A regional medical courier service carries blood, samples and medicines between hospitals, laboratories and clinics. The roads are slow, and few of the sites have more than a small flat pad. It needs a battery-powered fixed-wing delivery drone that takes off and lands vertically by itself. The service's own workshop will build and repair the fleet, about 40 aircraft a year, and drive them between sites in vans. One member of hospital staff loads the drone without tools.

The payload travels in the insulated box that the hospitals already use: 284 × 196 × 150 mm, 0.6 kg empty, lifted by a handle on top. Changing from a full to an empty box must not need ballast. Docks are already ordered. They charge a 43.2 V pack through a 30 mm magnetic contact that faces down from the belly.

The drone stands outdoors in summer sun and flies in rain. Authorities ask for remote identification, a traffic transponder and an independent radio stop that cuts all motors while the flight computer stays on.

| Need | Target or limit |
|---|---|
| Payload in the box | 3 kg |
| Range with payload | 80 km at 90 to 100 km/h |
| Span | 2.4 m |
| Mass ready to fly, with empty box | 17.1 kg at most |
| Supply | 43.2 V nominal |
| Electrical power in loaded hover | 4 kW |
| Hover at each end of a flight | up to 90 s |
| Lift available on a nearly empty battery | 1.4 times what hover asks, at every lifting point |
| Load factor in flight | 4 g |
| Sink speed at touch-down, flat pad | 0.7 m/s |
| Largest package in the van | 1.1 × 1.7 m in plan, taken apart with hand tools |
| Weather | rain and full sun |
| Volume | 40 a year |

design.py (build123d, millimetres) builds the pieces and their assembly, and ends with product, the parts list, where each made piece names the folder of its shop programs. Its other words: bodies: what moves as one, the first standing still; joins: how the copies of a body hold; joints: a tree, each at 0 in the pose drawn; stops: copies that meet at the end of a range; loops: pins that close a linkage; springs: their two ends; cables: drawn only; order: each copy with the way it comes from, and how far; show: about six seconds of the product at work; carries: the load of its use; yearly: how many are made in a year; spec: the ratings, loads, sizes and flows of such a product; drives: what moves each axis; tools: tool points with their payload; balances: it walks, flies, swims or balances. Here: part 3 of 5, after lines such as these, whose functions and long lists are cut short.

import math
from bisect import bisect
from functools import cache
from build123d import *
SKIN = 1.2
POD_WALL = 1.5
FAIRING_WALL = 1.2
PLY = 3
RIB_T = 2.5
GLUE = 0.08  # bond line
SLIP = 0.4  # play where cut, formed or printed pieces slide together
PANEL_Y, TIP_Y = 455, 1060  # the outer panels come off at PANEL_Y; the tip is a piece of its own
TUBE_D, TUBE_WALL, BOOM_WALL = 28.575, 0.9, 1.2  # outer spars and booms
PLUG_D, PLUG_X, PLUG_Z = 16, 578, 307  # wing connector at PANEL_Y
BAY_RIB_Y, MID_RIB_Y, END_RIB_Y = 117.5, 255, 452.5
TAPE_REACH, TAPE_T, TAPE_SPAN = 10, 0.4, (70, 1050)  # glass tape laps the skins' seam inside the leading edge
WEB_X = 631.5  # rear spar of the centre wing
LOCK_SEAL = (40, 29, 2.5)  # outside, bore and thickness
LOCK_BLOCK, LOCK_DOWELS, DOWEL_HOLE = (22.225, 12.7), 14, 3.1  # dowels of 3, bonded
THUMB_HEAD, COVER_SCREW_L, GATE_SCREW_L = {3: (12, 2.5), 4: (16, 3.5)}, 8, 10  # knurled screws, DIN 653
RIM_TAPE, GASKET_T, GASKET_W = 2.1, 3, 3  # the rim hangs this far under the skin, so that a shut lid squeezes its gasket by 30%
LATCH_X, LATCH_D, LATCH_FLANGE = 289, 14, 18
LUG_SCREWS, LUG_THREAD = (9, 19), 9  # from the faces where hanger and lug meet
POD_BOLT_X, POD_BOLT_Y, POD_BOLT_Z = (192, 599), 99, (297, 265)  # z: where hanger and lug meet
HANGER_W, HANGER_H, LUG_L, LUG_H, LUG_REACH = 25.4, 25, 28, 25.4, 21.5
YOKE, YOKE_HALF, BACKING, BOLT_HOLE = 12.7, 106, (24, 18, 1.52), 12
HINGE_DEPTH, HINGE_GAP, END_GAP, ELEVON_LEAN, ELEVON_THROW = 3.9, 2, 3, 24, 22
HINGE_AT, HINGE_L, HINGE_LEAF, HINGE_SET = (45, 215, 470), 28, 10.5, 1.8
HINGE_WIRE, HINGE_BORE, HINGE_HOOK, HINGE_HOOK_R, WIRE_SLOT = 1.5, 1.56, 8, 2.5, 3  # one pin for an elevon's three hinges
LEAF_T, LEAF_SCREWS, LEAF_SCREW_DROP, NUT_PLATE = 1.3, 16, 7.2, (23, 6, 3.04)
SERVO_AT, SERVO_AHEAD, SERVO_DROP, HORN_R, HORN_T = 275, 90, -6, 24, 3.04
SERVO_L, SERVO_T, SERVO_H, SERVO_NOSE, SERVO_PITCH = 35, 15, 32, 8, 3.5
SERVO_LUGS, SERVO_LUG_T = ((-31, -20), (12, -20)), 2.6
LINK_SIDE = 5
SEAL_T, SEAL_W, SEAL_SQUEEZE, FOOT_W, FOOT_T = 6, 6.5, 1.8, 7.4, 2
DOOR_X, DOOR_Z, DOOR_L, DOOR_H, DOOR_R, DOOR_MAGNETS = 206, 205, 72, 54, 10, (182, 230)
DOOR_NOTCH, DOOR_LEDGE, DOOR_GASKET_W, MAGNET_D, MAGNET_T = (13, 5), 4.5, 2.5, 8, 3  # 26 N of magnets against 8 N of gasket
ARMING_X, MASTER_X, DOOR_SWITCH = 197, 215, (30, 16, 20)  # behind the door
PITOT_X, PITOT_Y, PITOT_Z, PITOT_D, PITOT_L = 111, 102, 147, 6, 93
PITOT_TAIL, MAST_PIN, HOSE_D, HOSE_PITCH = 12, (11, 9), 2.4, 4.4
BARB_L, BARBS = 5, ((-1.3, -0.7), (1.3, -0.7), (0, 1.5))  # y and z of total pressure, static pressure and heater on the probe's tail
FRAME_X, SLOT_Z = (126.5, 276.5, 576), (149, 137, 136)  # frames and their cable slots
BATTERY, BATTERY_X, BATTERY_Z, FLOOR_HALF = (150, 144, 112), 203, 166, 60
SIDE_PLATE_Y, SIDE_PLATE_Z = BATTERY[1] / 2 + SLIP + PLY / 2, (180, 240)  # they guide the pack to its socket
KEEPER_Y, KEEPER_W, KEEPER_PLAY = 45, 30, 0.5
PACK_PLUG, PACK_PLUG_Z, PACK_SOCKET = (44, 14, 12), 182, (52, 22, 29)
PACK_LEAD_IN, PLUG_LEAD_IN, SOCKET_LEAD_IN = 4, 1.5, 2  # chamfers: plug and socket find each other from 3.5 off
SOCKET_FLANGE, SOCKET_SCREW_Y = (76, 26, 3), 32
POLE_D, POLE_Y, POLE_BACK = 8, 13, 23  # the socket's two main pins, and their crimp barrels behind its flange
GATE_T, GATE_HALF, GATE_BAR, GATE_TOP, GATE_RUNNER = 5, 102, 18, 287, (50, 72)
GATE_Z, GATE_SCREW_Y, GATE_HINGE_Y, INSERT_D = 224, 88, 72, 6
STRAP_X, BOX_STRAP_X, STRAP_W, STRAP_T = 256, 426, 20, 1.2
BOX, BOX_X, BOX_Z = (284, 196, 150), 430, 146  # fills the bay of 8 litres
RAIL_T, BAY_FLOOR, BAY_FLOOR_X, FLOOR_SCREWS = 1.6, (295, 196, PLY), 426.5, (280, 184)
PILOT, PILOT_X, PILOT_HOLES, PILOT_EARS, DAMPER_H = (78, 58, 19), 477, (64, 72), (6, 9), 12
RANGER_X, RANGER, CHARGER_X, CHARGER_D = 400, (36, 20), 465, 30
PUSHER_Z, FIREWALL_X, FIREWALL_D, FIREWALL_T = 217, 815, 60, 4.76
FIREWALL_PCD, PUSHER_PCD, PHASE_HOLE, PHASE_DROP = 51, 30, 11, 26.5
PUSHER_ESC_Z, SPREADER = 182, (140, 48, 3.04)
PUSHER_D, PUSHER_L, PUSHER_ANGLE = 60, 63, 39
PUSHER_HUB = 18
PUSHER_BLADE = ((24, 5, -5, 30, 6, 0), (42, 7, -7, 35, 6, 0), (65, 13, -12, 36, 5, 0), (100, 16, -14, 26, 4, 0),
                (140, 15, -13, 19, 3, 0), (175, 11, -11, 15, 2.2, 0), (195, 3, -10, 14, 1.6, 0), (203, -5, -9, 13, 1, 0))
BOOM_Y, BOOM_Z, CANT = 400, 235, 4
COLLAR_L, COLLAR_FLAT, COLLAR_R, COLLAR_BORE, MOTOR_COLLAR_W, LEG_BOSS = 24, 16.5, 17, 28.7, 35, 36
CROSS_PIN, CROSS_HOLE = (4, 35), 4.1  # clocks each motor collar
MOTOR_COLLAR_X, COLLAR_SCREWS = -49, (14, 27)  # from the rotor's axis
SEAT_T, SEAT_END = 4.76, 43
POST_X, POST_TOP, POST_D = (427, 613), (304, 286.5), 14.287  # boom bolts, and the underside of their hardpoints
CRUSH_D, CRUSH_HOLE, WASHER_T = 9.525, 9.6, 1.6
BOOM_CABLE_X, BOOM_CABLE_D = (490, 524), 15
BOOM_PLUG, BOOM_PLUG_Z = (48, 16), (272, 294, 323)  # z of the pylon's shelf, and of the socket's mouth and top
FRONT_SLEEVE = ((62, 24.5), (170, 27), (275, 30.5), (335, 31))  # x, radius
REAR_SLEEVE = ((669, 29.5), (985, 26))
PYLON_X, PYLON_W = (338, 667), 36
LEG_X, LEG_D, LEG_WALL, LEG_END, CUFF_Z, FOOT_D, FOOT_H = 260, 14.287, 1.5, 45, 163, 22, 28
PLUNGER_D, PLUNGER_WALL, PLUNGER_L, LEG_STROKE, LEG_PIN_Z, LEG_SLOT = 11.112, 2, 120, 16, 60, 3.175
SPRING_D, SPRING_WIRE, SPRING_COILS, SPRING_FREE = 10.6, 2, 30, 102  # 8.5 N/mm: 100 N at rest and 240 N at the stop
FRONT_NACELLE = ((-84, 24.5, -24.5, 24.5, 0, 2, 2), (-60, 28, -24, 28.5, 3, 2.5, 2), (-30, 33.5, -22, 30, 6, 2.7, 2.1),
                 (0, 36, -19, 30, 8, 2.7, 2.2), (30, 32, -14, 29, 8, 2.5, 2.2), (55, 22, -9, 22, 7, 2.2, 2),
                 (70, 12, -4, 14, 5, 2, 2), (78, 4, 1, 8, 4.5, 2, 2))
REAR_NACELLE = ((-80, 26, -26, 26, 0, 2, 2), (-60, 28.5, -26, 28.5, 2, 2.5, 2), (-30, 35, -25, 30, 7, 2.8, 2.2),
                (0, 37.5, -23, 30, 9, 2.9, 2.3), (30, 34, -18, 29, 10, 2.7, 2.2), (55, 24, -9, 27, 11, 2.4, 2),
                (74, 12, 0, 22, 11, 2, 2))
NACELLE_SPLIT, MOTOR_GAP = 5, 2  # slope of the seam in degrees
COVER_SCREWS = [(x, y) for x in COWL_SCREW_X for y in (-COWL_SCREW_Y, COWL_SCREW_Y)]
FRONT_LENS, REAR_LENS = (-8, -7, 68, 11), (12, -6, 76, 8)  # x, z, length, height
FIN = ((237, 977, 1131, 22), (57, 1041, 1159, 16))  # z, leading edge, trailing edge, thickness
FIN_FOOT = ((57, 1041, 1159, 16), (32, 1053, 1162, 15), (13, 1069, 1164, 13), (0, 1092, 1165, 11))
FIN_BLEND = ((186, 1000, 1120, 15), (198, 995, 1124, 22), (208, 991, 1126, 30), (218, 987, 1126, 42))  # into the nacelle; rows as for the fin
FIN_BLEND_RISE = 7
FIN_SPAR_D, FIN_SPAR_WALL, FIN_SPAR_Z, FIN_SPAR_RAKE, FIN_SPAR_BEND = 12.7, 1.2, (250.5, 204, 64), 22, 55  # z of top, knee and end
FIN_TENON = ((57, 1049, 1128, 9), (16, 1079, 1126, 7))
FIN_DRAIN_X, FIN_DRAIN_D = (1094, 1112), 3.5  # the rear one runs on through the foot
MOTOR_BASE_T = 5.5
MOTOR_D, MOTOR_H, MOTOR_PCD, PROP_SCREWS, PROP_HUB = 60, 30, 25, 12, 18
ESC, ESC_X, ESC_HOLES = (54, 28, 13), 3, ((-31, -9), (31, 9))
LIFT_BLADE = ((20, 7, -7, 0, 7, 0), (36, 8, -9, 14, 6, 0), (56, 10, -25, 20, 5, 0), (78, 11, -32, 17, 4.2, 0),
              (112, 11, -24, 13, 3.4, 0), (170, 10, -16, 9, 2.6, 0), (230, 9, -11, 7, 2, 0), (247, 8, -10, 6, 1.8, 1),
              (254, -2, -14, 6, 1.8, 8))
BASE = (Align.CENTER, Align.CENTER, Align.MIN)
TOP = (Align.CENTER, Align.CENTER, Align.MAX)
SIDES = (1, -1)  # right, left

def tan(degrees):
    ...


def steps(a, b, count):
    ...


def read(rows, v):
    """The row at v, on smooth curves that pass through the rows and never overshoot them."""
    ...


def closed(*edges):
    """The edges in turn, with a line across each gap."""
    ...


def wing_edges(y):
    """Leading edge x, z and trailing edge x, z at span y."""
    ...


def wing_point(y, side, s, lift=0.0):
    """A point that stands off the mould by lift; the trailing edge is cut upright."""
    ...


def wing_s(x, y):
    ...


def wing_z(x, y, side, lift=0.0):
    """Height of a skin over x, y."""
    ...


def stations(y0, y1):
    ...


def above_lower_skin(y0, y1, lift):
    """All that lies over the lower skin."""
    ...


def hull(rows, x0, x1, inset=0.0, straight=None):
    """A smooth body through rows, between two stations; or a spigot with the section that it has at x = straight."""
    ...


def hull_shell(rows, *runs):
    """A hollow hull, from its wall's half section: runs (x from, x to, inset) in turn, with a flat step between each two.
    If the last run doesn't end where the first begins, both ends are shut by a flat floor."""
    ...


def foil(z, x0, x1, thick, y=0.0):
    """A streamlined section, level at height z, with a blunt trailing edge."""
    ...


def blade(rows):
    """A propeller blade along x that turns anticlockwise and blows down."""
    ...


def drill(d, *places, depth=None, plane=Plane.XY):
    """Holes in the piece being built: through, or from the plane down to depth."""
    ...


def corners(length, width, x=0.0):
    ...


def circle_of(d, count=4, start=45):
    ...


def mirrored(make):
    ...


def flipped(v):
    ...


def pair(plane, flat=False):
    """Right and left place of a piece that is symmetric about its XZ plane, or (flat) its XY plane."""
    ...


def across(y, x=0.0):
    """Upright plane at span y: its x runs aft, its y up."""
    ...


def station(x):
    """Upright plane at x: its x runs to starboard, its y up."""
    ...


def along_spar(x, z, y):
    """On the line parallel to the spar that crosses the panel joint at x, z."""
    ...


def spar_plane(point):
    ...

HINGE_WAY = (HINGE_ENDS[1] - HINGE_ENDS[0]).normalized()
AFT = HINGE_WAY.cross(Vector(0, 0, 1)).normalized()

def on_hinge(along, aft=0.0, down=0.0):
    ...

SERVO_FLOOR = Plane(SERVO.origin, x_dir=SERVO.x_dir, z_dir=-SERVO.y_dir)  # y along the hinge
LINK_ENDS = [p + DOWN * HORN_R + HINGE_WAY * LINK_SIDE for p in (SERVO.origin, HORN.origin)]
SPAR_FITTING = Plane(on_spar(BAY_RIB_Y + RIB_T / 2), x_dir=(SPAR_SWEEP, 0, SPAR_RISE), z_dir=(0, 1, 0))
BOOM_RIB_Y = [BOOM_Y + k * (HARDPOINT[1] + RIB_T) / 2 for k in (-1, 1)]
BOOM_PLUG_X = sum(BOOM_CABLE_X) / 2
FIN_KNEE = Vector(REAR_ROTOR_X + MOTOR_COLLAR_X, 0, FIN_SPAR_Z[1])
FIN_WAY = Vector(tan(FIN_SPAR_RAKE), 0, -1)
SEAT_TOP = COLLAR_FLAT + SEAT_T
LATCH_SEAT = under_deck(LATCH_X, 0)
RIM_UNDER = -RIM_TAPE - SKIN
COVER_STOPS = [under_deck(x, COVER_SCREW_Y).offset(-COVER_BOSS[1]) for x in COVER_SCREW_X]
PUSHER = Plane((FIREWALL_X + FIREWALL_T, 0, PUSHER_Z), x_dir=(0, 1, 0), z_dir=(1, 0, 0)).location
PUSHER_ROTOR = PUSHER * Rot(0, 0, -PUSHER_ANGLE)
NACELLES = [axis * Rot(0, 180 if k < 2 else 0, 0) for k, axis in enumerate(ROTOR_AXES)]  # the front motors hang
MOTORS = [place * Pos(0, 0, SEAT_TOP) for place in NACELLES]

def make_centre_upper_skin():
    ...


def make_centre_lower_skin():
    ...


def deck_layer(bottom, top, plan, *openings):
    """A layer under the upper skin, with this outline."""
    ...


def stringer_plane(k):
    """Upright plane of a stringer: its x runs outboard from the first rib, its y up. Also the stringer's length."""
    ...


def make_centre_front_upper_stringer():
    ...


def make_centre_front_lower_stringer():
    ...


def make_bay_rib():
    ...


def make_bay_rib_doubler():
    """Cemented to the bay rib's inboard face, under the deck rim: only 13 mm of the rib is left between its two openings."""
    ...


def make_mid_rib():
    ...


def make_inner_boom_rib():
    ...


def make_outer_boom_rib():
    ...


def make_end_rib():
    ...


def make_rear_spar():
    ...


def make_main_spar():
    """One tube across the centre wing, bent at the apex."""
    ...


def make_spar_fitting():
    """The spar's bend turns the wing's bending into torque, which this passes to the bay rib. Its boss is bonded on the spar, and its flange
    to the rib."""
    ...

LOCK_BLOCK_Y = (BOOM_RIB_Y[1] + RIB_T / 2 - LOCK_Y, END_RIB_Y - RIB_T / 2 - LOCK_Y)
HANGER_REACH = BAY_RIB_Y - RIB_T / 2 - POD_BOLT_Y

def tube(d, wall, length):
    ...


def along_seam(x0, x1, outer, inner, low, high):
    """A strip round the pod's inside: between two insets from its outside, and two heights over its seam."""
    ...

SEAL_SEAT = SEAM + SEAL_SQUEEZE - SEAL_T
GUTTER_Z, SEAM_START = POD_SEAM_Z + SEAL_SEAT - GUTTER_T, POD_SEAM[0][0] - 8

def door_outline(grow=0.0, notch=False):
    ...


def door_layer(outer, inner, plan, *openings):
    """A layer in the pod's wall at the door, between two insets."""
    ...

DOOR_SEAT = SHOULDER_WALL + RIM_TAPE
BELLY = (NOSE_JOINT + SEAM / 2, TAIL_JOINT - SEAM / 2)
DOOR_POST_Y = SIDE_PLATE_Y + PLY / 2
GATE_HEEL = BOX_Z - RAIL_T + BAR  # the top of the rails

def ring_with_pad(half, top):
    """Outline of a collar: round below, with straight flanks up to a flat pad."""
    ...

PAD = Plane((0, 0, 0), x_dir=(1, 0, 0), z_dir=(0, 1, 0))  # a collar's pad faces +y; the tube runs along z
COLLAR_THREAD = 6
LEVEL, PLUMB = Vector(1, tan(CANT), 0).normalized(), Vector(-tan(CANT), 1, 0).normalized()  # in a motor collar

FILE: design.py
def make_motor_collar():
    """Bonded and pinned on the tube. Its cross holes set the rotor's cant, and it is turned end for end for the other hand.
    At the rear, the fin's spar passes through it."""
    with BuildPart() as piece:
        extrude(ring_with_pad(MOTOR_COLLAR_W / 2, COLLAR_FLAT), amount=COLLAR_L / 2, both=True)
        drill(3, *corners(*COLLAR_SCREWS[::-1]), depth=COLLAR_THREAD + 1, plane=PAD.offset(COLLAR_FLAT))
        drill(CROSS_HOLE, (0, 0), plane=Plane((0, 0, 0), z_dir=LEVEL))
        drill(FIN_SPAR_D + 0.1, (0, 0), plane=Plane((0, 0, 0), z_dir=PLUMB))
    return piece.part


def make_boom_collar():
    """Gives post and bolt a flat seat, and bridges the tube's cross hole."""
    with BuildPart() as piece:
        with BuildSketch():
            RectangleRounded(2 * COLLAR_R, 2 * COLLAR_R, 10)
            Circle(COLLAR_BORE / 2, mode=Mode.SUBTRACT)
        extrude(amount=COLLAR_L / 2, both=True)
        drill(CRUSH_HOLE, (0, 0), plane=PAD)
    return piece.part


LEG_SOCKET, LEG_BORE, LEG_PAD, LEG_BOSS_D = 19, 14.5, 26, 18.5


def make_leg_collar():
    """Its round boss reaches down into the sleeve's cuff."""
    with BuildPart() as piece:
        extrude(ring_with_pad(LEG_BOSS_D / 2 + 0.5, LEG_BOSS), amount=COLLAR_L / 2, both=True)
        with BuildSketch(PAD.offset(LEG_PAD)):
            Rectangle(60, 60)
            Circle(LEG_BOSS_D / 2, mode=Mode.SUBTRACT)
        extrude(amount=LEG_BOSS, mode=Mode.SUBTRACT)
        drill(LEG_BORE, (0, 0), depth=LEG_SOCKET, plane=PAD.offset(LEG_BOSS))
        drill(DOWEL_HOLE, (0, 0), depth=LEG_BOSS, plane=PAD.offset(LEG_BOSS))
    return piece.part


SEAT_START = MOTOR_COLLAR_X - COLLAR_L / 2
ESC_SCREWS = [(ESC_X + x, -y) for x, y in ESC_HOLES]


def make_motor_seat():
    """Motor on top, controller underneath, for which it is the heat sink: 43 W warm them by 25 K in a hover of 90 s, less what the vents take."""
    with BuildPart() as piece:
        with BuildSketch() as plan:
            with Locations(((SEAT_START + SEAT_END) / 2, 0)):
                Rectangle(SEAT_END - SEAT_START, MOTOR_COLLAR_W + 1)
            fillet(plan.vertices().group_by(Axis.X)[-1], 6)
            fillet(plan.vertices().group_by(Axis.X)[0], 4)
        extrude(amount=-SEAT_T)
        drill(10, (0, 0))  # under the shaft
        drill(3, *ESC_SCREWS, *COVER_SCREWS)
        with Locations(*corners(*COLLAR_SCREWS, MOTOR_COLLAR_X)):
            CounterSinkHole(1.7, 3.4, counter_sink_angle=90)
        with Locations(Plane.XY.offset(-SEAT_T).rotated((180, 0, 0))), Locations(*circle_of(MOTOR_PCD)):
            CounterSinkHole(1.7, 3.4, counter_sink_angle=90)
    return piece.part


POST_L = [top - BOOM_Z - COLLAR_R for top in POST_TOP]


def post(d, length, edge):
    """Carries a boom bolt's clamping force."""
    with BuildPart() as piece:
        Cylinder(d / 2, length, align=BASE)
        chamfer(piece.edges().filter_by(GeomType.CIRCLE), edge)
        drill(6.6, (0, 0))
    return piece.part


def make_front_post():
    return post(POST_D, POST_L[0], 0.5)


def make_rear_post():
    return post(POST_D, POST_L[1], 0.5)


def make_crush_sleeve():
    """Through collar and tube, so that the bolt can't squash them."""
    return post(CRUSH_D, 2 * COLLAR_R, 0.2)


SLEEVE_LAP = 6


def sleeve_profile(rows, neck):
    """Half section of a round fairing, with a spigot at each end and a bulkhead on the tube at its neck (0 or -1)."""
    (x0, r0), (x1, r1), step = rows[0], rows[-1], FAIRING_WALL + GLUE
    ends = []
    for (x, r), way, bulkhead in ((rows[0], -1, neck == 0), (rows[-1], 1, neck == -1)):
        lip, bore = r - step - 0.1 * (not bulkhead), TUBE_D / 2 + 0.1
        inside = [(x + way * SLEEVE_LAP, lip - FAIRING_WALL), (x, lip - FAIRING_WALL)]
        inside += [(x, bore), (x - way * 2, bore)] if bulkhead else [(x - way * 2, lip - FAIRING_WALL)]
        ends.append([(x, r), (x, lip), (x + way * SLEEVE_LAP, lip), *inside, (x - way * 2, r - FAIRING_WALL)])
    flank = Spline if len(rows) > 2 else Line
    with BuildSketch() as face:
        with BuildLine():
            flank(*rows)
            flank(ends[0][-1], *[(x, r - FAIRING_WALL) for x, r in rows[1:-1]], ends[1][-1])
            Polyline(*ends[0])
            Polyline(*ends[1])
        make_face()
    return face.sketch

def make_front_sleeve():
    cuff = ((CUFF_Z, 0, 9, 9), (CUFF_Z + 18, 2, 12, 9.5), (CUFF_Z + 34, 8, 23, 12), (CUFF_Z + 48, 16, 34, 15))  # z, shift aft, half axes
    with BuildPart() as piece:
        add(Solid.make_loft([Wire.make_ellipse(a + 0.01, b, Plane((LEG_X + shift, 0, z - BOOM_Z))) for z, shift, a, b in cuff]))
        with BuildSketch():
            Polygon((LEG_X - 40, 0), (LEG_X + 60, 0), *[(x, read(FRONT_SLEEVE, x)[0] - FAIRING_WALL / 2) for x in (LEG_X + 60, LEG_X + 15, LEG_X - 40)], align=None)
        revolve(axis=Axis.X, mode=Mode.SUBTRACT)
        revolve(sleeve_profile(FRONT_SLEEVE, 0), axis=Axis.X)
        drill(LEG_D + 0.2, (LEG_X, 0), depth=80)
        drill(LEG_BOSS_D + SLIP, (LEG_X, 0), depth=LEG_BOSS + 0.2)
    return piece.part


def make_rear_sleeve():
    with BuildPart() as piece:
        revolve(sleeve_profile(REAR_SLEEVE, -1), axis=Axis.X)
    return piece.part


@cache
def make_right_pylon():
    """The boom's middle fairing, up to the wing."""
    (x0, r0), (x1, r1) = FRONT_SLEEVE[-1], REAR_SLEEVE[0]

    def barrel(inset):
        return Solid.make_cone(r0 - inset, r1 - inset, x1 - x0, Plane((x0, BOOM_Y, BOOM_Z), x_dir=(0, 1, 0), z_dir=(1, 0, 0)))

    def fin(inset):
        a, b, half = PYLON_X[0] + SLEEVE_LAP + 2 * inset, PYLON_X[1] - SLEEVE_LAP - 2 * inset, PYLON_W / 2 - inset
        with BuildSketch(Plane((0, BOOM_Y, BOOM_Z))) as plan:
            with Locations(((a + b) / 2, 0)):
                Rectangle(b - a - 140, 2 * half)
            with Locations((a + 70, 0), (b - 70, 0)):
                Ellipse(70, half)
        return Solid.extrude(plan.sketch.face(), (0, 0, 92))
    with BuildPart() as piece:
        add([barrel(0), fin(0)])
        add([barrel(FAIRING_WALL), fin(FAIRING_WALL)], mode=Mode.SUBTRACT)
        with BuildSketch(Plane((BOOM_PLUG_X, BOOM_Y, BOOM_PLUG_Z[0]))):  # a shelf for the boom's plug
            Rectangle(BOOM_PLUG[0] + 10, PYLON_W - FAIRING_WALL)
            with Locations(*[(x - BOOM_PLUG_X, 0) for x in BOOM_CABLE_X]):
                RectangleRounded(10, BOOM_PLUG[1] - 1, 3, mode=Mode.SUBTRACT)
        extrude(amount=-2.5)
        add(above_lower_skin(BOOM_Y - 40, BOOM_Y + 40, SKIN + 0.5), mode=Mode.SUBTRACT)
        drill(13, *[(x, BOOM_Y) for x in POST_X], depth=50, plane=Plane.XY.offset(BOOM_Z))  # for the boom bolts
    return piece.part


def make_left_pylon():
    return mirrored(make_right_pylon)


def nacelle_side(rows, way):
    """All on the motor's side of the nacelle's seam (way 1), or on the other."""
    seam = Plane((rows[0][0], 0, 1), x_dir=(1, 0, tan(NACELLE_SPLIT)), z_dir=(-tan(NACELLE_SPLIT), 0, 1))
    return Solid.make_box(400, 200, 100, seam).translate(seam.from_local_coords((-100, -100, 0.3 if way > 0 else -100)) - seam.origin)


def nacelle_wall(rows):
    x0, x1 = rows[0][0], rows[-1][0]
    return hull_shell(rows, (x1 - 5, x0, FAIRING_WALL), (x0, x1, 0.0))


def lens_window(lens, side, grow=0.0):
    x, z, length, height = lens
    with BuildSketch(Plane.XZ) as window:
        with Locations((x, z)):
            RectangleRounded(length + 2 * grow, height + 2 * grow, 3 + grow, rotation=NACELLE_SPLIT)
    return Solid.extrude(window.sketch.face(), (0, side * 60, 0))


def tail_light_bore():
    x, _, _, _, z, _, _ = REAR_NACELLE[-1]
    return Solid.make_cylinder(5.1, 12, Plane((x - 10, 0, z), z_dir=(1, 0, 0)))


def nacelle_shell(rows, lens, cradle):
    with BuildPart() as piece:
        add(nacelle_wall(rows))
        add(nacelle_side(rows, -1), mode=Mode.INTERSECT)
        with BuildSketch(station(MOTOR_COLLAR_X - cradle[0] / 2)):  # a cradle, bonded to the motor collar
            with Locations((0, -COLLAR_R + 4)):
                Rectangle(cradle[1], 20, align=(Align.CENTER, Align.MAX))
            Circle(COLLAR_R + GLUE, mode=Mode.SUBTRACT)
        block = extrude(amount=cradle[0], mode=Mode.PRIVATE)
        add(block & hull(rows, MOTOR_COLLAR_X - 16, MOTOR_COLLAR_X + 16, FAIRING_WALL / 2))
        add([lens_window(lens, side, GLUE) for side in SIDES], mode=Mode.SUBTRACT)
        if rows is REAR_NACELLE:
            add(tail_light_bore(), mode=Mode.SUBTRACT)
            with BuildSketch():  # the fin's spar passes here, and air for the controller comes in beside the fin
                with Locations((MOTOR_COLLAR_X + 3, 0)):
                    RectangleRounded(22, 19.5, 5)
                with Locations(*[(ESC_X, s * 21) for s in SIDES]):
                    SlotOverall(40, 5)
            extrude(amount=-40, mode=Mode.SUBTRACT)
    return piece.part


COVER_FLOOR = 2  # under the heads of the cover's screws


def nacelle_cover(rows):
    with BuildPart() as piece:
        with BuildSketch(Plane.XY.offset(SEAT_TOP)):
            with Locations(*COVER_SCREWS):
                Circle(4.4)
        extrude(amount=20)
        add(hull(rows, rows[0][0], rows[-1][0] - 5, FAIRING_WALL / 2), mode=Mode.INTERSECT)
        add(nacelle_wall(rows))
        add(nacelle_side(rows, 1), mode=Mode.INTERSECT)
        drill(MOTOR_D + 2 * MOTOR_GAP, (0, 0))
        drill(3.4, *COVER_SCREWS)
        drill(6.2, *COVER_SCREWS, depth=20, plane=Plane.XY.offset(SEAT_TOP + COVER_FLOOR + 20))
        if rows is REAR_NACELLE:
            add(tail_light_bore(), mode=Mode.SUBTRACT)
        else:
            with BuildSketch():  # air for the controller
                with Locations((SEAT_END + 10, 0)), GridLocations(0, 7, 1, 3):
                    SlotOverall(16, 4)
            extrude(amount=40, mode=Mode.SUBTRACT)
    return piece.part


def nacelle_lens(rows, lens, side):
    with BuildPart() as piece:
        add(nacelle_wall(rows))
        add(lens_window(lens, side), mode=Mode.INTERSECT)
    return piece.part


def make_front_nacelle():
    return nacelle_shell(FRONT_NACELLE, FRONT_LENS, (12, 16))


def make_front_cowl():
    return nacelle_cover(FRONT_NACELLE)


def make_rear_nacelle():
    return nacelle_shell(REAR_NACELLE, REAR_LENS, (COLLAR_L, 26))


def make_rear_cowl():
    return nacelle_cover(REAR_NACELLE)


def make_front_port_lens():
    return nacelle_lens(FRONT_NACELLE, FRONT_LENS, -1)


def make_front_starboard_lens():
    return mirrored(make_front_port_lens)


def make_rear_port_lens():
    return nacelle_lens(REAR_NACELLE, REAR_LENS, -1)


def make_rear_starboard_lens():
    return mirrored(make_rear_port_lens)


def tenon(grow=0.0):
    def section(z, x0, x1, thick):
        with BuildSketch(Plane.XY.offset(z)) as plan:
            with Locations(((x0 + x1) / 2, 0)):
                SlotOverall(x1 - x0 + 2 * grow, thick + 2 * grow)
        return plan.sketch.wire()
    return Solid.make_loft([section(*row) for row in FIN_TENON], ruled=True)


FIN_SPAR_END = FIN_KNEE + FIN_WAY * (FIN_SPAR_Z[1] - FIN_SPAR_Z[2])


def make_fin_spar():
    """Takes the landing's load from the fin to the boom tube."""
    top = Vector(FIN_KNEE.X, 0, FIN_SPAR_Z[0])
    with BuildPart() as piece:
        with BuildLine() as path:
            FilletPolyline(top, FIN_KNEE, FIN_SPAR_END, radius=FIN_SPAR_BEND)
        with BuildSketch(Plane(top)):
            Circle(FIN_SPAR_D / 2)
            Circle(FIN_SPAR_D / 2 - FIN_SPAR_WALL, mode=Mode.SUBTRACT)
        sweep(path=path.line)
        drill(CROSS_HOLE, (FIN_KNEE.X, BOOM_Z), plane=Plane.XZ)
    return piece.part


@cache
def make_right_fin():
    """The rear leg; about the boom's centre plane."""
    (z1, *root), (z0, *end) = FIN
    at = lambda z: [b + (a - b) * (z - z0) / (z1 - z0) for a, b in zip(root, end)]
    hollow = [(z, x0 + 2, x1 - 14, thick - 2 * FAIRING_WALL - 0.4) for z in (z0 + 2, BOOM_Z - 30) for x0, x1, thick in [at(z)]]
    nacelle = hull(REAR_NACELLE, REAR_NACELLE[0][0], REAR_NACELLE[-1][0], -GLUE)
    with BuildPart() as piece:
        add(Solid.make_loft([foil(*row) for row in FIN], ruled=True))
        add(Solid.make_loft([foil(*row) for row in FIN_BLEND]).rotate(Axis(FIN_KNEE, (0, 1, 0)), -FIN_BLEND_RISE))
        add(tenon())
        spar = Plane(FIN_SPAR_END, x_dir=(0, 1, 0), z_dir=-FIN_WAY)
        seats = [Solid.make_cylinder(FIN_SPAR_D / 2 + 3, length, spar.offset(start)) for start, length in ((-3, 22), (116, 14))]  # grip the spar
        add(Solid.make_loft([foil(*row) for row in hollow], ruled=True).cut(*seats), mode=Mode.SUBTRACT)
        add(Solid.make_cylinder(FIN_SPAR_D / 2 + 0.1, 200, spar), mode=Mode.SUBTRACT)
        with BuildSketch(Plane(FIN_KNEE - Vector(0, 0, 9))):  # room for the spar's knee
            SlotOverall(FIN_SPAR_D + 16, FIN_SPAR_D + 1)
        extrude(amount=30, mode=Mode.SUBTRACT)
        add(nacelle.moved(Pos(0, -BOOM_Y, 0) * NACELLES[2]), mode=Mode.SUBTRACT)
        with Locations((REAR_SLEEVE[-1][0] + 1, 0, BOOM_Z)):
            Box(60, 60, 100, align=(Align.MAX, Align.CENTER, Align.CENTER), mode=Mode.SUBTRACT)
        drill(FIN_DRAIN_D, *[(x, 0) for x in FIN_DRAIN_X], depth=z0, plane=Plane.XY.offset(z0 + 5))
    return piece.part


def make_left_fin():
    return mirrored(make_right_fin)


def fin_foot_outside():
    return Solid.make_loft([foil(*row) for row in FIN_FOOT])


def make_fin_foot():
    """Rain that enters round the rear motor runs down inside the fin, and leaves by the hole in the sole."""
    with BuildPart() as piece:
        add(fin_foot_outside())
        add(tenon(), mode=Mode.SUBTRACT)
        drill(FIN_DRAIN_D, (FIN_DRAIN_X[1], 0))
    return piece.part


FOOT_SOLE = 8
LEG_TOP = BOOM_Z - LEG_BOSS + LEG_SOCKET
LEG_L, SPRING_L = LEG_TOP - LEG_END, LEG_TOP - FOOT_SOLE - PLUNGER_L
LEG_HOLES = (71, 85)  # up from its lower end; they let the air out
LEG_SLOT_ENDS = (LEG_PIN_Z - LEG_END + (LEG_SLOT - 3) / 2, LEG_PIN_Z - LEG_END + LEG_STROKE - (LEG_SLOT - 3) / 2)


def make_leg():
    """The plunger slides in it, as far as its pin can in the slot."""
    with BuildPart() as piece:
        add(tube(LEG_D, LEG_WALL, LEG_L))
        drill(3, *[(0, z) for z in LEG_HOLES], plane=Plane.XZ)
        with BuildSketch(Plane.XZ):
            with Locations((0, sum(LEG_SLOT_ENDS) / 2)):
                SlotCenterToCenter(LEG_SLOT_ENDS[1] - LEG_SLOT_ENDS[0], LEG_SLOT, rotation=90)
        extrude(amount=LEG_D, both=True, mode=Mode.SUBTRACT)
    return piece.part


LEG_PIN_HOLE = 2.98


def make_leg_plunger():
    with BuildPart() as piece:
        add(tube(PLUNGER_D, PLUNGER_WALL, PLUNGER_L))
        drill(LEG_PIN_HOLE, (0, LEG_PIN_Z - FOOT_SOLE), plane=Plane.XZ)
    return piece.part


def make_leg_spring():
    return tube(SPRING_D, SPRING_WIRE, SPRING_L)


# ================================================================ bought parts
def turned(*points):
    """A round part from its half section (radius, z)."""
    with BuildPart() as part:
        with BuildSketch(Plane.XZ):
            Polygon(*points, align=None)
        revolve(axis=Axis.Z)
    return part.part


def screw(kind, d, length):
    """ISO 4762 cap, ISO 7380 button, ISO 10642 countersunk or pan-head tapping screw."""
    r, tip = d / 2, [(0, -length), (0.4 * d, -length), (d / 2, 0.1 * d - length)]
    cap = {3: 2.75, 4: 3.5, 5: 4.25, 6: 5}.get(d)
    head = {"cap": lambda: [(r, 0), (cap, 0), (cap, 0.9 * d), (cap - 0.1 * d, d), (0, d)],
            "button": lambda: [(r, 0), (0.95 * d, 0), (0.95 * d, 0.08 * d), (0.75 * d, 0.35 * d), (0.42 * d, 0.55 * d), (0, 0.55 * d)],
            "countersunk": lambda: [(r, -0.62 * d), (1.12 * d, 0), (0, 0)],
            "tapping": lambda: [(r, 0), (0.95 * d, 0), (0.95 * d, 0.48 * d), (0.64 * d, 0.83 * d), (0, 0.83 * d)]}[kind]()
    with BuildPart() as part:
        add(turned(*tip, *head))
        with BuildSketch(Plane.XY.offset(head[-1][1])):
            if kind == "tapping":
                Rectangle(d, 0.22 * d)
                Rectangle(0.22 * d, d)
            else:
                RegularPolygon((0.8 if kind == "cap" else 0.64) * d / 2, 6, major_radius=False)
        extrude(amount=-0.45 * d, mode=Mode.SUBTRACT)
    return part.part


def thumb_screw(d, length):
    """DIN 653."""
    head, high = THUMB_HEAD[d]
    return turned((0, -length), (0.4 * d, -length), (d / 2, 0.1 * d - length), (d / 2, 0), (head / 2, 0), (head / 2, high - 0.3), (head / 2 - 0.3, high), (0, high))


def dowel(d, length):
    """ISO 2338."""
    return turned((0, 0), (0.4 * d, 0), (d / 2, 0.1 * d), (d / 2, length - 0.1 * d), (0.4 * d, length), (0, length))


def insert(thread, flange_d, flange):
    """A flanged, threaded bush through the plywood; the flange lies under z = 0."""
    r = INSERT_D / 2
    return turned((thread / 2, -flange), (flange_d / 2, -flange), (flange_d / 2, 0), (r, 0), (r, PLY), (thread / 2, PLY))


def lock_nut_m3():
    with BuildPart() as part:
        with BuildSketch():
            RegularPolygon(2.75, 6, major_radius=False)
        extrude(amount=2.4)
        Cylinder(2.5, 4, align=BASE)
        drill(3, (0, 0))
    return part.part


def ring(outer, inner, z0, z1):
    return turned((inner / 2, z0), (outer / 2, z0), (outer / 2, z1), (inner / 2, z1))


LIFT_TOWER = MOTOR_H - 7
LIFT_BEARINGS, PUSHER_BEARINGS = (1, LIFT_TOWER - 5), (1, 44)


def stator(d, bore, z0, z1, teeth):
    """Laminated core with a coil on each tooth."""
    pitch = math.pi * d / teeth
    with BuildPart() as part:
        with BuildSketch(Plane.XY.offset(z0 + 1.5)):
            Circle(0.3 * d)
            with PolarLocations(d / 2 - 0.8, teeth):
                Rectangle(1.2, 0.75 * pitch)
            with PolarLocations(0.39 * d - 0.5, teeth):
                Rectangle(0.2 * d, 0.25 * pitch)
            Circle(bore / 2, mode=Mode.SUBTRACT)
        extrude(amount=z1 - z0 - 3)
        with BuildSketch(Plane.XY.offset(z0)):
            with PolarLocations(0.39 * d, teeth):
                Rectangle(0.15 * d, 0.56 * pitch)
        extrude(amount=z1 - z0)
    return part.part


def magnet_ring(d, z0, z1, poles):
    with BuildPart() as part:
        add(ring(d, d - 3.6, z0, z1))
        with BuildSketch(Plane.XY.offset(z0 + 1.5)):
            with PolarLocations(d / 2 - 2.6, poles):
                Rectangle(2.4, 0.75 * math.pi * (d - 8) / poles)
        extrude(amount=z1 - z0 - 4)
    return part.part


def lift_motor_base():
    with BuildPart() as part:
        add(turned((7.5, 0), (17, 0), (17, MOTOR_BASE_T), (9.5, MOTOR_BASE_T), (9.5, LIFT_TOWER), (7.5, LIFT_TOWER),
                   (7.5, LIFT_BEARINGS[1]), (6.5, LIFT_BEARINGS[1]), (6.5, 6), (7.5, 6)))
        drill(3, *circle_of(MOTOR_PCD), depth=MOTOR_BASE_T + 0.2, plane=Plane.XY.offset(MOTOR_BASE_T + 0.1))
    return part.part


def lift_motor_hub():
    """Spoked top and shaft."""
    with BuildPart() as part:
        add(turned((0, 0.3), (4, 0.3), (4, 1), (3, 1), (3, LIFT_TOWER), (4.2, LIFT_TOWER), (4.2, LIFT_TOWER + 1), (10, LIFT_TOWER + 1),
                   (10, MOTOR_H), (2, MOTOR_H), (2, MOTOR_H + 5), (0, MOTOR_H + 5)))
        with BuildSketch(Plane.XY.offset(MOTOR_H - 4)):
            Circle(MOTOR_D / 2 - 1.8)
            Circle(MOTOR_D / 2 - 5, mode=Mode.SUBTRACT)
            with PolarLocations(17, 6):
                Rectangle(18, 4.5)
        extrude(amount=2.5)
        drill(3, *circle_of(PROP_SCREWS, 2, 0), depth=6.5, plane=Plane.XY.offset(MOTOR_H))
    return part.part


def pusher_motor_base():
    with BuildPart() as part:
        add(turned((8, 0), (21, 0), (21, 7), (10.5, 7), (10.5, 49), (8, 49), (8, 44), (7, 44), (7, 6), (8, 6)))
        drill(4, *circle_of(PUSHER_PCD), depth=7.2, plane=Plane.XY.offset(7.1))
    return part.part


PUSHER_SCREWS = 18


def pusher_motor_hub():
    with BuildPart() as part:
        add(turned((0, 0.3), (5, 0.3), (5, 1), (4, 1), (4, 49), (5, 49), (5, 55.6), (PUSHER_D / 2 - 1.8, 55.6), (PUSHER_D / 2 - 1.8, 58), (14, 59),
                   (14, PUSHER_L), (4, PUSHER_L), (4, PUSHER_L + PUSHER_HUB - 0.5), (0, PUSHER_L + PUSHER_HUB - 0.5)))
        drill(8, *circle_of(42, 6, 0))
        drill(4, *circle_of(PUSHER_SCREWS, 2, 0), depth=8.5, plane=Plane.XY.offset(PUSHER_L))
        drill(4, (0, 0), depth=11, plane=Plane.XY.offset(PUSHER_L + PUSHER_HUB))
    return part.part


PROP_SINK = 4


@cache
def lift_propeller():
    """20 inch, with folding blades and drooped tips; about the middle of its hub."""
    one = blade(LIFT_BLADE)
    with BuildPart() as part:
        with BuildSketch():
            SlotOverall(58, 22)
            Circle(14)
        extrude(amount=PROP_HUB / 2, both=True)
        with Locations((25, 0, 0), (-25, 0, 0)):
            Box(20, 30, 8, mode=Mode.SUBTRACT)
        with Locations((20, 0, 0), (-20, 0, 0)):
            Cylinder(8, PROP_HUB - 2)
        add([one, one.rotate(Axis.Z, 180)])
        drill(4.05, (0, 0))
        drill(3.3, *circle_of(PROP_SCREWS, 2, 0))
        for way in SIDES:
            drill(6.2, *circle_of(PROP_SCREWS, 2, 0), (20, 0), (-20, 0), depth=PROP_SINK, plane=Plane((0, 0, way * PROP_HUB / 2), x_dir=(1, 0, 0), z_dir=(0, 0, way)))
    return part.part


def pusher_propeller():
    """16 inch, with folding blades; about the middle of its yoke."""
    one = blade(PUSHER_BLADE).rotate(Axis.X, 180)
    with BuildPart() as part:
        with BuildSketch():
            SlotOverall(58, 15)
        extrude(amount=PUSHER_HUB / 2, both=True)
        with Locations(*[(s * 30, 0, PUSHER_HUB / 2) for s in SIDES]):
            Box(20, 20, 9, mode=Mode.SUBTRACT)
        add([one, one.rotate(Axis.Z, 180)])
        drill(8.05, (0, 0))
        drill(4.4, *circle_of(PUSHER_SCREWS, 2, 0))
        drill(7.6, *circle_of(PUSHER_SCREWS, 2, 0), depth=PROP_SINK, plane=Plane.XY.offset(PUSHER_HUB / 2))
    return part.part


ESC_LUG = 3


def motor_controller():
    with BuildPart() as part:
        with BuildSketch():
            RectangleRounded(ESC[0], ESC[1], 3)
        extrude(amount=ESC[2])
        with GridLocations(0, 4, 1, 6), Locations((0, 0, ESC[2])):
            Box(ESC[0] - 10, 2, 5, mode=Mode.SUBTRACT)
        with BuildSketch():
            with Locations(*[(x - math.copysign(2, x), y) for x, y in ESC_HOLES]):
                SlotOverall(12, 8)
        extrude(amount=ESC_LUG)
        drill(3.4, *ESC_HOLES)
    return part.part


SERVO_FACE = 4  # from the case to the middle of the arm


def servo_case():
    with BuildPart() as part:
        with Locations((SERVO_NOSE - SERVO_L / 2, 0, -SERVO_FACE)):
            Box(SERVO_L, SERVO_T, SERVO_H, align=TOP)
        fillet(part.edges().filter_by(Axis.Z), 1.5)
        with BuildSketch(Plane.XZ):
            with Locations((SERVO_NOSE - SERVO_L / 2, SERVO_LUGS[0][1])):
                SlotOverall(SERVO_L + 15, 8)
            with Locations(*SERVO_LUGS):
                Circle(1.2, mode=Mode.SUBTRACT)
        extrude(amount=SERVO_LUG_T / 2, both=True)
        drill(6.06, (0, 0), depth=8, plane=Plane.XY.offset(-SERVO_FACE))
    return part.part


def servo_output():
    """Splined shaft and its arm, which points along x."""
    with BuildPart() as part:
        with BuildSketch():
            Circle(5.5)
            with Locations((HORN_R / 2, 0)):
                SlotCenterToCenter(HORN_R, 7)
        extrude(amount=HORN_T / 2, both=True)
        Cylinder(3, SERVO_FACE + 7.9, align=TOP)
        drill(3, (HORN_R, 0))
    return part.part


LINK_BALL = 7
LINK_L = (LINK_ENDS[1] - LINK_ENDS[0]).length
BALL_HALF = LINK_SIDE - HORN_T / 2


def link_ball():
    with BuildPart() as part:
        Sphere(LINK_BALL / 2)
        Cylinder(2.3, 2 * BALL_HALF)
        Box(20, 20, 2 * BALL_HALF, mode=Mode.INTERSECT)
        drill(3.1, (0, 0))
    return part.part


def pushrod():
    with BuildPart() as part:
        with Locations((0, 0), (LINK_L, 0)):
            Cylinder(5, 3.6)
        with Locations((LINK_L / 2, 0)):
            Cylinder(1.5, LINK_L, rotation=(0, 90, 0))
        with Locations((12, 0), (LINK_L - 12, 0)):
            Cylinder(2.5, 15, rotation=(0, 90, 0))
        with Locations((0, 0), (LINK_L, 0)):
            Sphere(LINK_BALL / 2 + 0.04, mode=Mode.SUBTRACT)
    return part.part


LEAF_FACE = HINGE_SET - LEAF_T


def leaf_screws(moving):
    """Where a leaf's two screws sit, in the hinge's coordinates."""
    way = 1 if moving else -1
    return [Rot(0, 0, -ELEVON_LEAN * moving) * Pos(way * LEAF_FACE, LEAF_SCREW_DROP, s * LEAF_SCREWS / 2) * Rot(0, -90 * way, 0) for s in SIDES]


def hinge_leaf(moving):
    """Half of a take-apart hinge, along z: x aft, y down."""
    way, lean = 1 if moving else -1, (0, 0, -ELEVON_LEAN * moving)
    knuckles = [(0, HINGE_L / 2 - 0.3)] if moving else [(k * 3 * HINGE_L / 8, HINGE_L / 4) for k in SIDES]
    with BuildPart() as part:
        with BuildSketch(Plane.XY.rotated(lean)):
            with Locations((way * (HINGE_SET - LEAF_T / 2), HINGE_LEAF)):
                Rectangle(LEAF_T, HINGE_LEAF - 2, align=(Align.CENTER, Align.MAX))
        extrude(amount=HINGE_L / 2, both=True)
        for z, length in knuckles:
            with BuildSketch(Plane.XY.offset(z).rotated(lean)):
                Circle(1.6)
                with Locations((way * (HINGE_SET - LEAF_T / 2), 1.1)):
                    Rectangle(LEAF_T, 2.2)
            extrude(amount=length / 2, both=True)
        drill(HINGE_BORE, (0, 0))
        with Locations(*leaf_screws(moving)):
            CounterSinkHole(1.1, 2.24, LEAF_T + 0.1, 90)
    return part.part


def nose_tape(y0, y1):
    def section(y):
        reach = wing_s(wing_edges(y)[0] + TAPE_REACH, y)
        line = lambda lift, way: Edge.make_spline([wing_point(y, 1 if s > 0 else -1, abs(s), lift) for s in steps(-way * reach, way * reach, 15)],
                                                  parameters=list(range(16)))
        return closed(line(-1.5 * GLUE, 1), line(-1.5 * GLUE - TAPE_T, -1))
    with BuildPart() as part:
        add(Solid.make_loft([section(y) for y in stations(y0, y1)]))
    return part.part


def gasket(outline):
    return deck_layer(-RIM_TAPE, GASKET_T - RIM_TAPE, outline(-1), outline(-1 - GASKET_W))


def pod_seal():
    """Drawn at its free thickness. With the pod hung 0.7 high or low, it is still squeezed by 18 to 42%."""
    return along_seam(SEAM_START - 4, BELLY[1], POD_WALL + 0.2, POD_WALL + 0.2 + SEAL_W, SEAL_SEAT, SEAL_SEAT + SEAL_T)


def door_gasket():
    return door_layer(DOOR_SEAT - GASKET_T, DOOR_SEAT, door_outline(-1, notch=True), door_outline(-1 - DOOR_GASKET_W, notch=True))


def lock_seal():
    """Stuck under the skin, with its flat against the boom rib; the lock cup's taper spreads its bore."""
    outside, bore, thick = LOCK_SEAL
    with BuildPart() as part:
        add(ring(outside, bore, -thick, 0))
        with Locations((LOCK_BLOCK_Y[0] + GLUE, 0, 0)):
            Box(outside, outside, outside, align=(Align.MAX, Align.CENTER, Align.CENTER), mode=Mode.SUBTRACT)
    return part.part


def bolt_cap():
    """About the middle of the skin."""
    r, top = BOLT_HOLE / 2, SKIN / 2 + GLUE
    return turned((0, -1.2), (r - 0.3, -1.2), (r + 0.3, -0.6), (r + 0.3, top), (r + 1, top), (r + 0.6, top + 0.5), (0, top + 0.7))


LATCH_DROP = round(0.05 - LATCH_SEAT.to_local_coords(Vector(LATCH_X - 11, 11, wing_z(LATCH_X - 11, 11, 1, RIM_UNDER))).Z, 2)  # to the top of its cam
LATCH_TOP, LATCH_NUT = 3, (1.3, 2.8)


def latch_housing():
    r, flange = LATCH_D / 2, LATCH_FLANGE / 2
    return turned((2.05, -LATCH_DROP), (r, -LATCH_DROP), (r, -1.3), (flange, -1.3), (flange, -0.1), (r, -0.1), (r, LATCH_NUT[1]), (2.05, LATCH_NUT[1]))


def latch_cam():
    with BuildPart() as part:
        with BuildSketch(Plane.XY.offset(-LATCH_DROP)):
            with Locations((-6, 0)):
                SlotCenterToCenter(12, 10)
        extrude(amount=-2.5)
        chamfer(part.edges().group_by(Axis.Z)[-1], 1.2)  # it draws the hatch down on to its gasket
        with Locations((0, 0, -LATCH_DROP)):
            Cylinder(2, LATCH_DROP + LATCH_TOP + 4, align=BASE)
        with Locations((0, 2.5, LATCH_TOP)):
            Box(5, 2, 5, align=BASE, mode=Mode.SUBTRACT)
    return part.part


def connector(length, width, z0, z1, nose=None, pocket=None):
    """A keyed plug or socket; nose and pocket: length, width and z from and to."""
    with BuildPart() as part:
        with BuildSketch(Plane.XY.offset(z0)):
            RectangleRounded(length, width, 2)
        extrude(amount=z1 - z0)
        for shape, mode in ((nose, Mode.ADD), (pocket, Mode.SUBTRACT)):
            if shape:
                add(keyed(*shape), mode=mode)
    return part.part


def keyed(length, width, z0, z1):
    """A connector's nose, with two corners cut off so that it fits one way only."""
    with BuildSketch(Plane.XY.offset(z0)) as section:
        Rectangle(length, width)
        chamfer(section.vertices().group_by(Axis.X)[-1], 3)
    return Solid.extrude(section.sketch.face(), (0, 0, z1 - z0))


def pitot_tube():
    """Total pressure at the tip, static pressure through a ring of holes. Two hose barbs and the heater's gland stand on its tail; x is up."""
    with BuildPart() as part:
        add(turned((0, -PITOT_TAIL), (PITOT_D / 2, -PITOT_TAIL), (PITOT_D / 2, PITOT_L - 3), (1.8, PITOT_L), (0.8, PITOT_L), (0.8, -8), (0, -8)))
        for x, y in circle_of(PITOT_D + 1):
            drill(0.8, (0, 0), depth=1.7, plane=Plane((x, y, PITOT_L - 6 * PITOT_D), z_dir=(x, y, 0)))
        with Locations(*[(z, y, -PITOT_TAIL) for y, z in BARBS]):
            Cylinder(0.8, BARB_L, align=TOP)
        drill(0.9, *[(z, y) for y, z in BARBS[:2]], depth=BARB_L + 1, plane=Plane.XY.offset(-PITOT_TAIL))
    return part.part


DAMPER_THREAD = 3.8


def damper():
    low, high = DAMPER_THREAD, DAMPER_H - DAMPER_THREAD
    return turned((1.5, 0), (5, 0), (5, DAMPER_H), (1.5, DAMPER_H), (1.5, high), (0, high), (0, low), (1.5, low))


def case(length, width, height, sockets=2, radius=3):
    """A boxed module on z = 0, with plain sockets in its +x end."""
    with BuildPart() as part:
        with BuildSketch():
            RectangleRounded(length, width, radius)
        extrude(amount=height)
        chamfer(part.edges().group_by(Axis.Z)[-1], 1)
        with Locations((length / 2, 0, height / 2)), GridLocations(0, width / (sockets + 0.5), 1, sockets):
            Box(8, 7, 4, mode=Mode.SUBTRACT)
    return part.part


PILOT_PORTS = (-20, 0, 16)


def autopilot():
    with BuildPart() as part:
        add(case(*PILOT, sockets=5))
        with Locations((-PILOT[0] / 2, 0, PILOT[2] / 2)), GridLocations(0, PILOT[1] / 5.5, 1, 5):
            Box(8, 7, 4, mode=Mode.SUBTRACT)
        with Locations(*[(x, s * PILOT[1] / 2, PILOT[2] / 2) for x in PILOT_PORTS for s in SIDES]):
            Box(7, 8, 4, mode=Mode.SUBTRACT)
        with BuildSketch(Plane.XY.offset(PILOT_EARS[0])):  # its ears are level with its centre of mass
            with Locations(*[(x, y - math.copysign(4, y)) for x, y in corners(*PILOT_HOLES)]):
                SlotOverall(18, 10, rotation=90)
        extrude(amount=PILOT_EARS[1] - PILOT_EARS[0])
        drill(3.4, *corners(*PILOT_HOLES))
    return part.part


def webbing(*points):
    """A strip along these corners (x, z), on the left of their way."""
    with BuildPart() as part:
        with BuildSketch(Plane.XZ):
            with BuildLine() as way:
                Polyline(*points)
            make_face(way.wire().offset_2d(STRAP_T, Kind.INTERSECTION, Side.LEFT).edges())
        extrude(amount=STRAP_W / 2, both=True)
    return part.part


def battery():
    """A loop of webbing on its end draws it out, and another on its top lifts it."""
    length, _, height = BATTERY
    nose, end = Plane((-length / 2, 0, PACK_PLUG_Z - BATTERY_Z), x_dir=(0, 1, 0), z_dir=(-1, 0, 0)), length / 2
    recess = SOCKET_FLANGE[2] + KEEPER_PLAY
    with BuildPart() as part:
        Box(*BATTERY, align=BASE)
        fillet(part.edges().filter_by(Axis.X), 5)
        chamfer(part.faces().sort_by(Axis.X)[0].edges(), PACK_LEAD_IN)
        with BuildSketch(nose):  # clears the socket's flange
            RectangleRounded(SOCKET_FLANGE[0] + 4, SOCKET_FLANGE[1] + 4, 3)
        extrude(amount=-recess, mode=Mode.SUBTRACT)
        add(nose * keyed(*PACK_PLUG[:2], -recess, PACK_PLUG[2]))
        chamfer(part.faces().sort_by(Axis.X)[0].edges(), PLUG_LEAD_IN)
        drill(POLE_D + 0.1, *[(s * POLE_Y, 0) for s in SIDES], depth=PACK_PLUG[2] + 1, plane=nose.offset(PACK_PLUG[2]))
        with Locations((end, 0, height - 27)):  # room for the fingers
            Box(24, 80, 22, mode=Mode.SUBTRACT)
        add(webbing((end, height - 10), (end, height - 15), (end + 6, height - 21), (end + 6, height - 33), (end, height - 39), (end, height - 44)))
        add(webbing((-66, height), (-58, height), (-48, height + 3), (22, height + 3), (32, height), (40, height)))
    return part.part


def battery_pole():
    """A main pin of the socket, with the barrel that its lead is crimped into."""
    with BuildPart() as part:
        Cylinder(POLE_D / 2, POLE_BACK + POLE_D / 2 + 1, align=BASE)
        chamfer(part.edges().sort_by(Axis.Z)[0], 1)
        with BuildSketch(Plane.XZ):
            with Locations((0, POLE_BACK)):
                Rectangle(POLE_D + 1, POLE_D + 1)
        extrude(amount=-PACK_SOCKET[1] / 2)
    return part.part


SOCKET_HOLES = [(s * SOCKET_SCREW_Y, 0) for s in SIDES]

def battery_socket():
    """Its flange lies on the pack's side of the nose frame, and takes the push."""
    mouth = Plane((0, 0, -SOCKET_FLANGE[2]), x_dir=(1, 0, 0), z_dir=(0, 0, -1))
    with BuildPart() as part:
        add([connector(*PACK_SOCKET[:2], 0, PACK_SOCKET[2]), connector(*SOCKET_FLANGE[:2], -SOCKET_FLANGE[2], 0)])
        add(keyed(PACK_PLUG[0] + 0.6, PACK_PLUG[1] + 0.6, -SOCKET_FLANGE[2], PACK_PLUG[2] + KEEPER_PLAY), mode=Mode.SUBTRACT)
        chamfer(part.faces().sort_by(Axis.Z)[0].inner_wires()[0].edges(), SOCKET_LEAD_IN)
        with Locations(*[(s * POLE_Y, 0) for s in SIDES]):
            add(battery_pole(), mode=Mode.SUBTRACT)
        with Locations(mouth), Locations(*SOCKET_HOLES):
            CounterSinkHole(1.7, 3.4, SOCKET_FLANGE[2], 90)
    return part.part


def gate_hinge():
    """From the front frame, under the gate's heel and up its back; it is bonded at its two ends."""
    x = FRAME_X[1] + PLY / 2
    return webbing((x + GATE_T, GATE_HEEL + GATE_BAR), (x + GATE_T, GATE_HEEL), (x, GATE_HEEL), (x, GATE_HEEL - 10))


def master_switch():
    with BuildPart() as part:
        add(case(*DOOR_SWITCH, 1))
        with BuildSketch(Plane.XZ):  # its rocker
            Polygon((-9, 0), (9, 0), (9, 1), (0, 1.5), (-9, 5), align=None)
        rocker = extrude(amount=5, both=True, mode=Mode.PRIVATE)
        add(rocker.translate((0, 0, DOOR_SWITCH[2])))
    return part.part


def strap(*points):
    """A loop of webbing round this half outline (y, z)."""
    with BuildPart() as part:
        with BuildSketch(Plane.YZ):
            inside = Polygon(*points, *[(-y, z) for y, z in points[::-1]], align=None)
            offset(amount=STRAP_T)
            add(inside, mode=Mode.SUBTRACT)
        extrude(amount=STRAP_W / 2, both=True)
    return part.part


BOX_WALL, LID_T, HANDLE_W, HANDLE_FOOT = 22, 24, 25, 50


def box_handle(width=HANDLE_W, out=0.0):
    """Webbing, riveted in a groove at each end of the box; its buckle draws the lid down."""
    with BuildPart() as part:
        with BuildSketch(Plane.XZ):
            with Locations((0, HANDLE_FOOT)):
                Rectangle(BOX[0] + 2 * out, BOX[2] - HANDLE_FOOT + out, align=(Align.CENTER, Align.MIN))
                Rectangle(BOX[0] - 2 * STRAP_T, BOX[2] - HANDLE_FOOT - STRAP_T, align=(Align.CENTER, Align.MIN), mode=Mode.SUBTRACT)
        extrude(amount=width / 2, both=True)
    return part.part


def medical_box():
    with BuildPart() as part:
        with BuildSketch():
            RectangleRounded(*BOX[:2], 20)
        extrude(amount=BOX[2] - LID_T)
        with BuildSketch(Plane.XY.offset(BOX_WALL)):
            RectangleRounded(BOX[0] - 2 * BOX_WALL, BOX[1] - 2 * BOX_WALL, 8)
        extrude(amount=BOX[2], mode=Mode.SUBTRACT)
        add(box_handle(HANDLE_W + 2, 1), mode=Mode.SUBTRACT)
    return part.part


def medical_box_lid():
    with BuildPart() as part:
        with BuildSketch():
            RectangleRounded(*BOX[:2], 20)
        extrude(amount=LID_T)
        chamfer(part.edges().group_by(Axis.Z)[-1], 5)
        with BuildSketch():
            RectangleRounded(BOX[0] - 2 * BOX_WALL, BOX[1] - 2 * BOX_WALL, 8)
        extrude(amount=-8)
        add(box_handle(HANDLE_W + 2, 1).translate((0, 0, LID_T - BOX[2])), mode=Mode.SUBTRACT)
        with BuildSketch(Plane.XY.offset(LID_T)):  # room for a hand under the handle
            RectangleRounded(110, 80, 15)
        extrude(amount=-16, mode=Mode.SUBTRACT)
    return part.part


def boom_grommet():
    r = BOOM_CABLE_D / 2
    return turned((r - 1.2, -4.5), (r, -4.5), (r, 0), (r + 2, 0), (r + 2, 1.5), (r - 1.2, 1.5))


def range_finder():
    with BuildPart() as part:
        with BuildSketch():
            RectangleRounded(*RANGER, 4)
        extrude(amount=14)
        drill(11, (-8, 0), (8, 0), depth=2, plane=Plane.XY.offset(1))
    return part.part


def charging_contact():
    with BuildPart() as part:
        Cylinder(CHARGER_D / 2, 13, align=BASE)
        drill(4, *circle_of(15), depth=2, plane=Plane.XY.offset(1))
    return part.part


# ================================================================ where the small parts go
def down_from(place):
    return place * Rot(180, 0, 0)


def both(x, y, z, x_dir=(1, 0, 0), z_dir=(0, 0, 1)):
    return pair(Plane((x, y, z), x_dir=x_dir, z_dir=z_dir))


def ribs_at(y):
    return pair(across(y), flat=True)


def on_planes(plane, points, z=0.0, turned_over=False):
    """Right-hand places at these points of the plane, then their left-hand twins."""
    way = plane.z_dir * (-1 if turned_over else 1)
    places = [pair(Plane(plane.from_local_coords((*p, z)), x_dir=plane.x_dir, z_dir=way)) for p in points]
    return [p[k] for k in (0, 1) for p in places]


HERE = Location()
ON_BOOMS = both(0, BOOM_Y, BOOM_Z)
HINGES = [pair(Plane(on_hinge(a), x_dir=AFT, z_dir=HINGE_WAY), flat=True)[k] for k in (0, 1) for a in HINGE_AT]
LINK = Plane(LINK_ENDS[0], x_dir=LINK_ENDS[1] - LINK_ENDS[0], z_dir=HINGE_WAY)
SERVO_FLOOR_LEFT = Plane(flipped(SERVO_FLOOR.origin), x_dir=flipped(SERVO_FLOOR.x_dir), z_dir=flipped(SERVO_FLOOR.z_dir))
LUGS = both(POD_BOLT_X[1], POD_BOLT_Y, POD_BOLT_Z[1])
HANGERS = [p for x, z in zip(POD_BOLT_X, POD_BOLT_Z) for p in both(x, POD_BOLT_Y, z, (0, 1, 0))]
BOOM_BOLTS = [(x, s * BOOM_Y, top) for s in SIDES for x, top in zip(POST_X, POST_TOP)]
REAR_WALL = station(FRAME_X[2] + PLY / 2).location
PUSHER_ESC = REAR_WALL * Pos(0, PUSHER_ESC_Z, SPREADER[2])
ESCS = [down_from(m * Pos(ESC_X, 0, -SEAT_T)) for m in MOTORS] + [PUSHER_ESC]
WING_PLUGS = pair(spar_plane(along_spar(PLUG_X, PLUG_Z, PANEL_Y)))
SHELF_Y = (BAY_RIB_Y + MID_RIB_Y) / 2
LATCH = LATCH_SEAT.location
COVER_BUSHES = [pair(stop)[k] for k in (0, 1) for stop in COVER_STOPS]
PUSHER_PROP = PUSHER_ROTOR * Pos(0, 0, PUSHER_L + PUSHER_HUB / 2)
TAIL_LIGHT = station(REAR_NACELLE[-1][0]).location * Pos(0, REAR_NACELLE[-1][4])
UNDER_FLOOR = BATTERY_Z - PLY
SWITCH, SWITCH_X = (46, 44, 22), 209
AIR_DATA, AIR_DATA_AT = (24, 18, 10), (142, 44)
SOCKET = Plane((FRAME_X[0] + PLY / 2, 0, PACK_PLUG_Z), x_dir=(0, 1, 0), z_dir=(-1, 0, 0)).location
ARMING, MASTER = (across(-DOOR_POST_Y, x).location * Pos(0, DOOR_Z) * Rot(0, 0, -90) for x in (ARMING_X, MASTER_X))
RADIO, RADIO_AT = (62, 44, 14), (33, 222)  # y and z on the nose frame
AERIAL, AERIAL_AT = (60, 13, 6), (119, 205)  # y and z on the front frame
MODEM, MODEM_AT = (44, 56, 16), (40, 236)  # y and z on the rear frame
ANTENNA, ANTENNA_AT = (84, 13, 6), (87, 225)  # along and up a tail web
RADIOS = both(FRAME_X[0] - PLY / 2, *RADIO_AT, (0, 1, 0), (-1, 0, 0))
BAY_WALL = station(FRAME_X[1] + PLY / 2).location
GATE_SCREWS = [BAY_WALL * Pos(s * GATE_SCREW_Y, GATE_Z) for s in SIDES]
BOX_SEAT = BOX_Z + BAY_FLOOR[2]
BATTERY_GIRTH = [(FLOOR_HALF, -PLY), (BATTERY[1] / 2, 1), *[(DOOR_POST_Y, z - BATTERY_Z) for z in SIDE_PLATE_Z],
                 (BATTERY[1] / 2, BATTERY[2] - 3), (BATTERY[1] / 2 - 3, BATTERY[2])]  # outside the side plates
BACKINGS = [p * Pos(HANGER_REACH + RIB_T, 0, sum(LUG_SCREWS) / 2) * Rot(0, 90, 0) for p in HANGERS]
BACKINGS += [p * Pos(-LUG_REACH - PLY, 0, -sum(LUG_SCREWS) / 2) * Rot(0, -90, 0) for p in LUGS]
NUT_PLATES = [hinge * Rot(0, 0, -ELEVON_LEAN * (way > 0)) * Pos(way * (HINGE_SET + RIB_T), LEAF_SCREW_DROP) * Rot(0, 90 * way, 0) for way in (-1, 1) for hinge in HINGES]
FIREWALL_WASHERS = [down_from(PUSHER * Pos(*p, -FIREWALL_T - PLY)) for p in circle_of(FIREWALL_PCD)]
WIDE_WASHER_T, GATE_FLANGE, PLUG_NOSE = 0.8, 2, (40, 11)
OUTBOARD = ((1, 0, 0), (0, 1, 0))

if __name__ == "__main__":
    tapping_6, tapping_9, button_6 = screw("tapping", 2.2, 6.5), screw("tapping", 2.2, 9.5), screw("button", 3, 6)
    cap_8, sunk_10, magnet = screw("cap", 3, 8), screw("countersunk", 3, 10), turned((0, 0), (MAGNET_D / 2, 0), (MAGNET_D / 2, MAGNET_T), (0, MAGNET_T))
    button_12, (shelf, mouth, top) = screw("button", 4, 12), BOOM_PLUG_Z
    prop_screw, cw_prop, ccw_prop = screw("cap", 3, 20), mirrored(lift_propeller), lift_propeller()

    def at(places, piece):
        return [place * piece for place in places]

    assembly = Compound(children=[
        HERE * make_centre_upper_skin(),  # Centre upper skin-1
        HERE * make_centre_lower_skin(),  # Centre lower skin-1
        HERE * make_main_spar(),  # Main spar-1
        *at(ribs_at(BAY_RIB_Y), make_bay_rib()),  # Bay rib
        *at(ribs_at(BAY_RIB_Y - RIB_T), make_bay_rib_doubler()),  # Bay rib doubler
        *at(pair(SPAR_FITTING), make_spar_fitting()),  # Spar fitting
        *at(ribs_at(MID_RIB_Y), make_mid_rib()),  # Mid rib
        *at(ribs_at(BOOM_RIB_Y[0]), make_inner_boom_rib()),  # Inner boom rib
        *at(ribs_at(BOOM_RIB_Y[1]), make_outer_boom_rib()),  # Outer boom rib
        *at(ribs_at(END_RIB_Y), make_end_rib()),  # End rib
        *at(pair(station(WEB_X), flat=True), make_rear_spar()),  # Rear spar
        *at(pair(stringer_plane(0)[0], flat=True), make_centre_front_upper_stringer()),  # Centre front upper stringer
        *at(pair(stringer_plane(0)[0], flat=True), make_centre_front_lower_stringer()),  # Centre front lower stringer
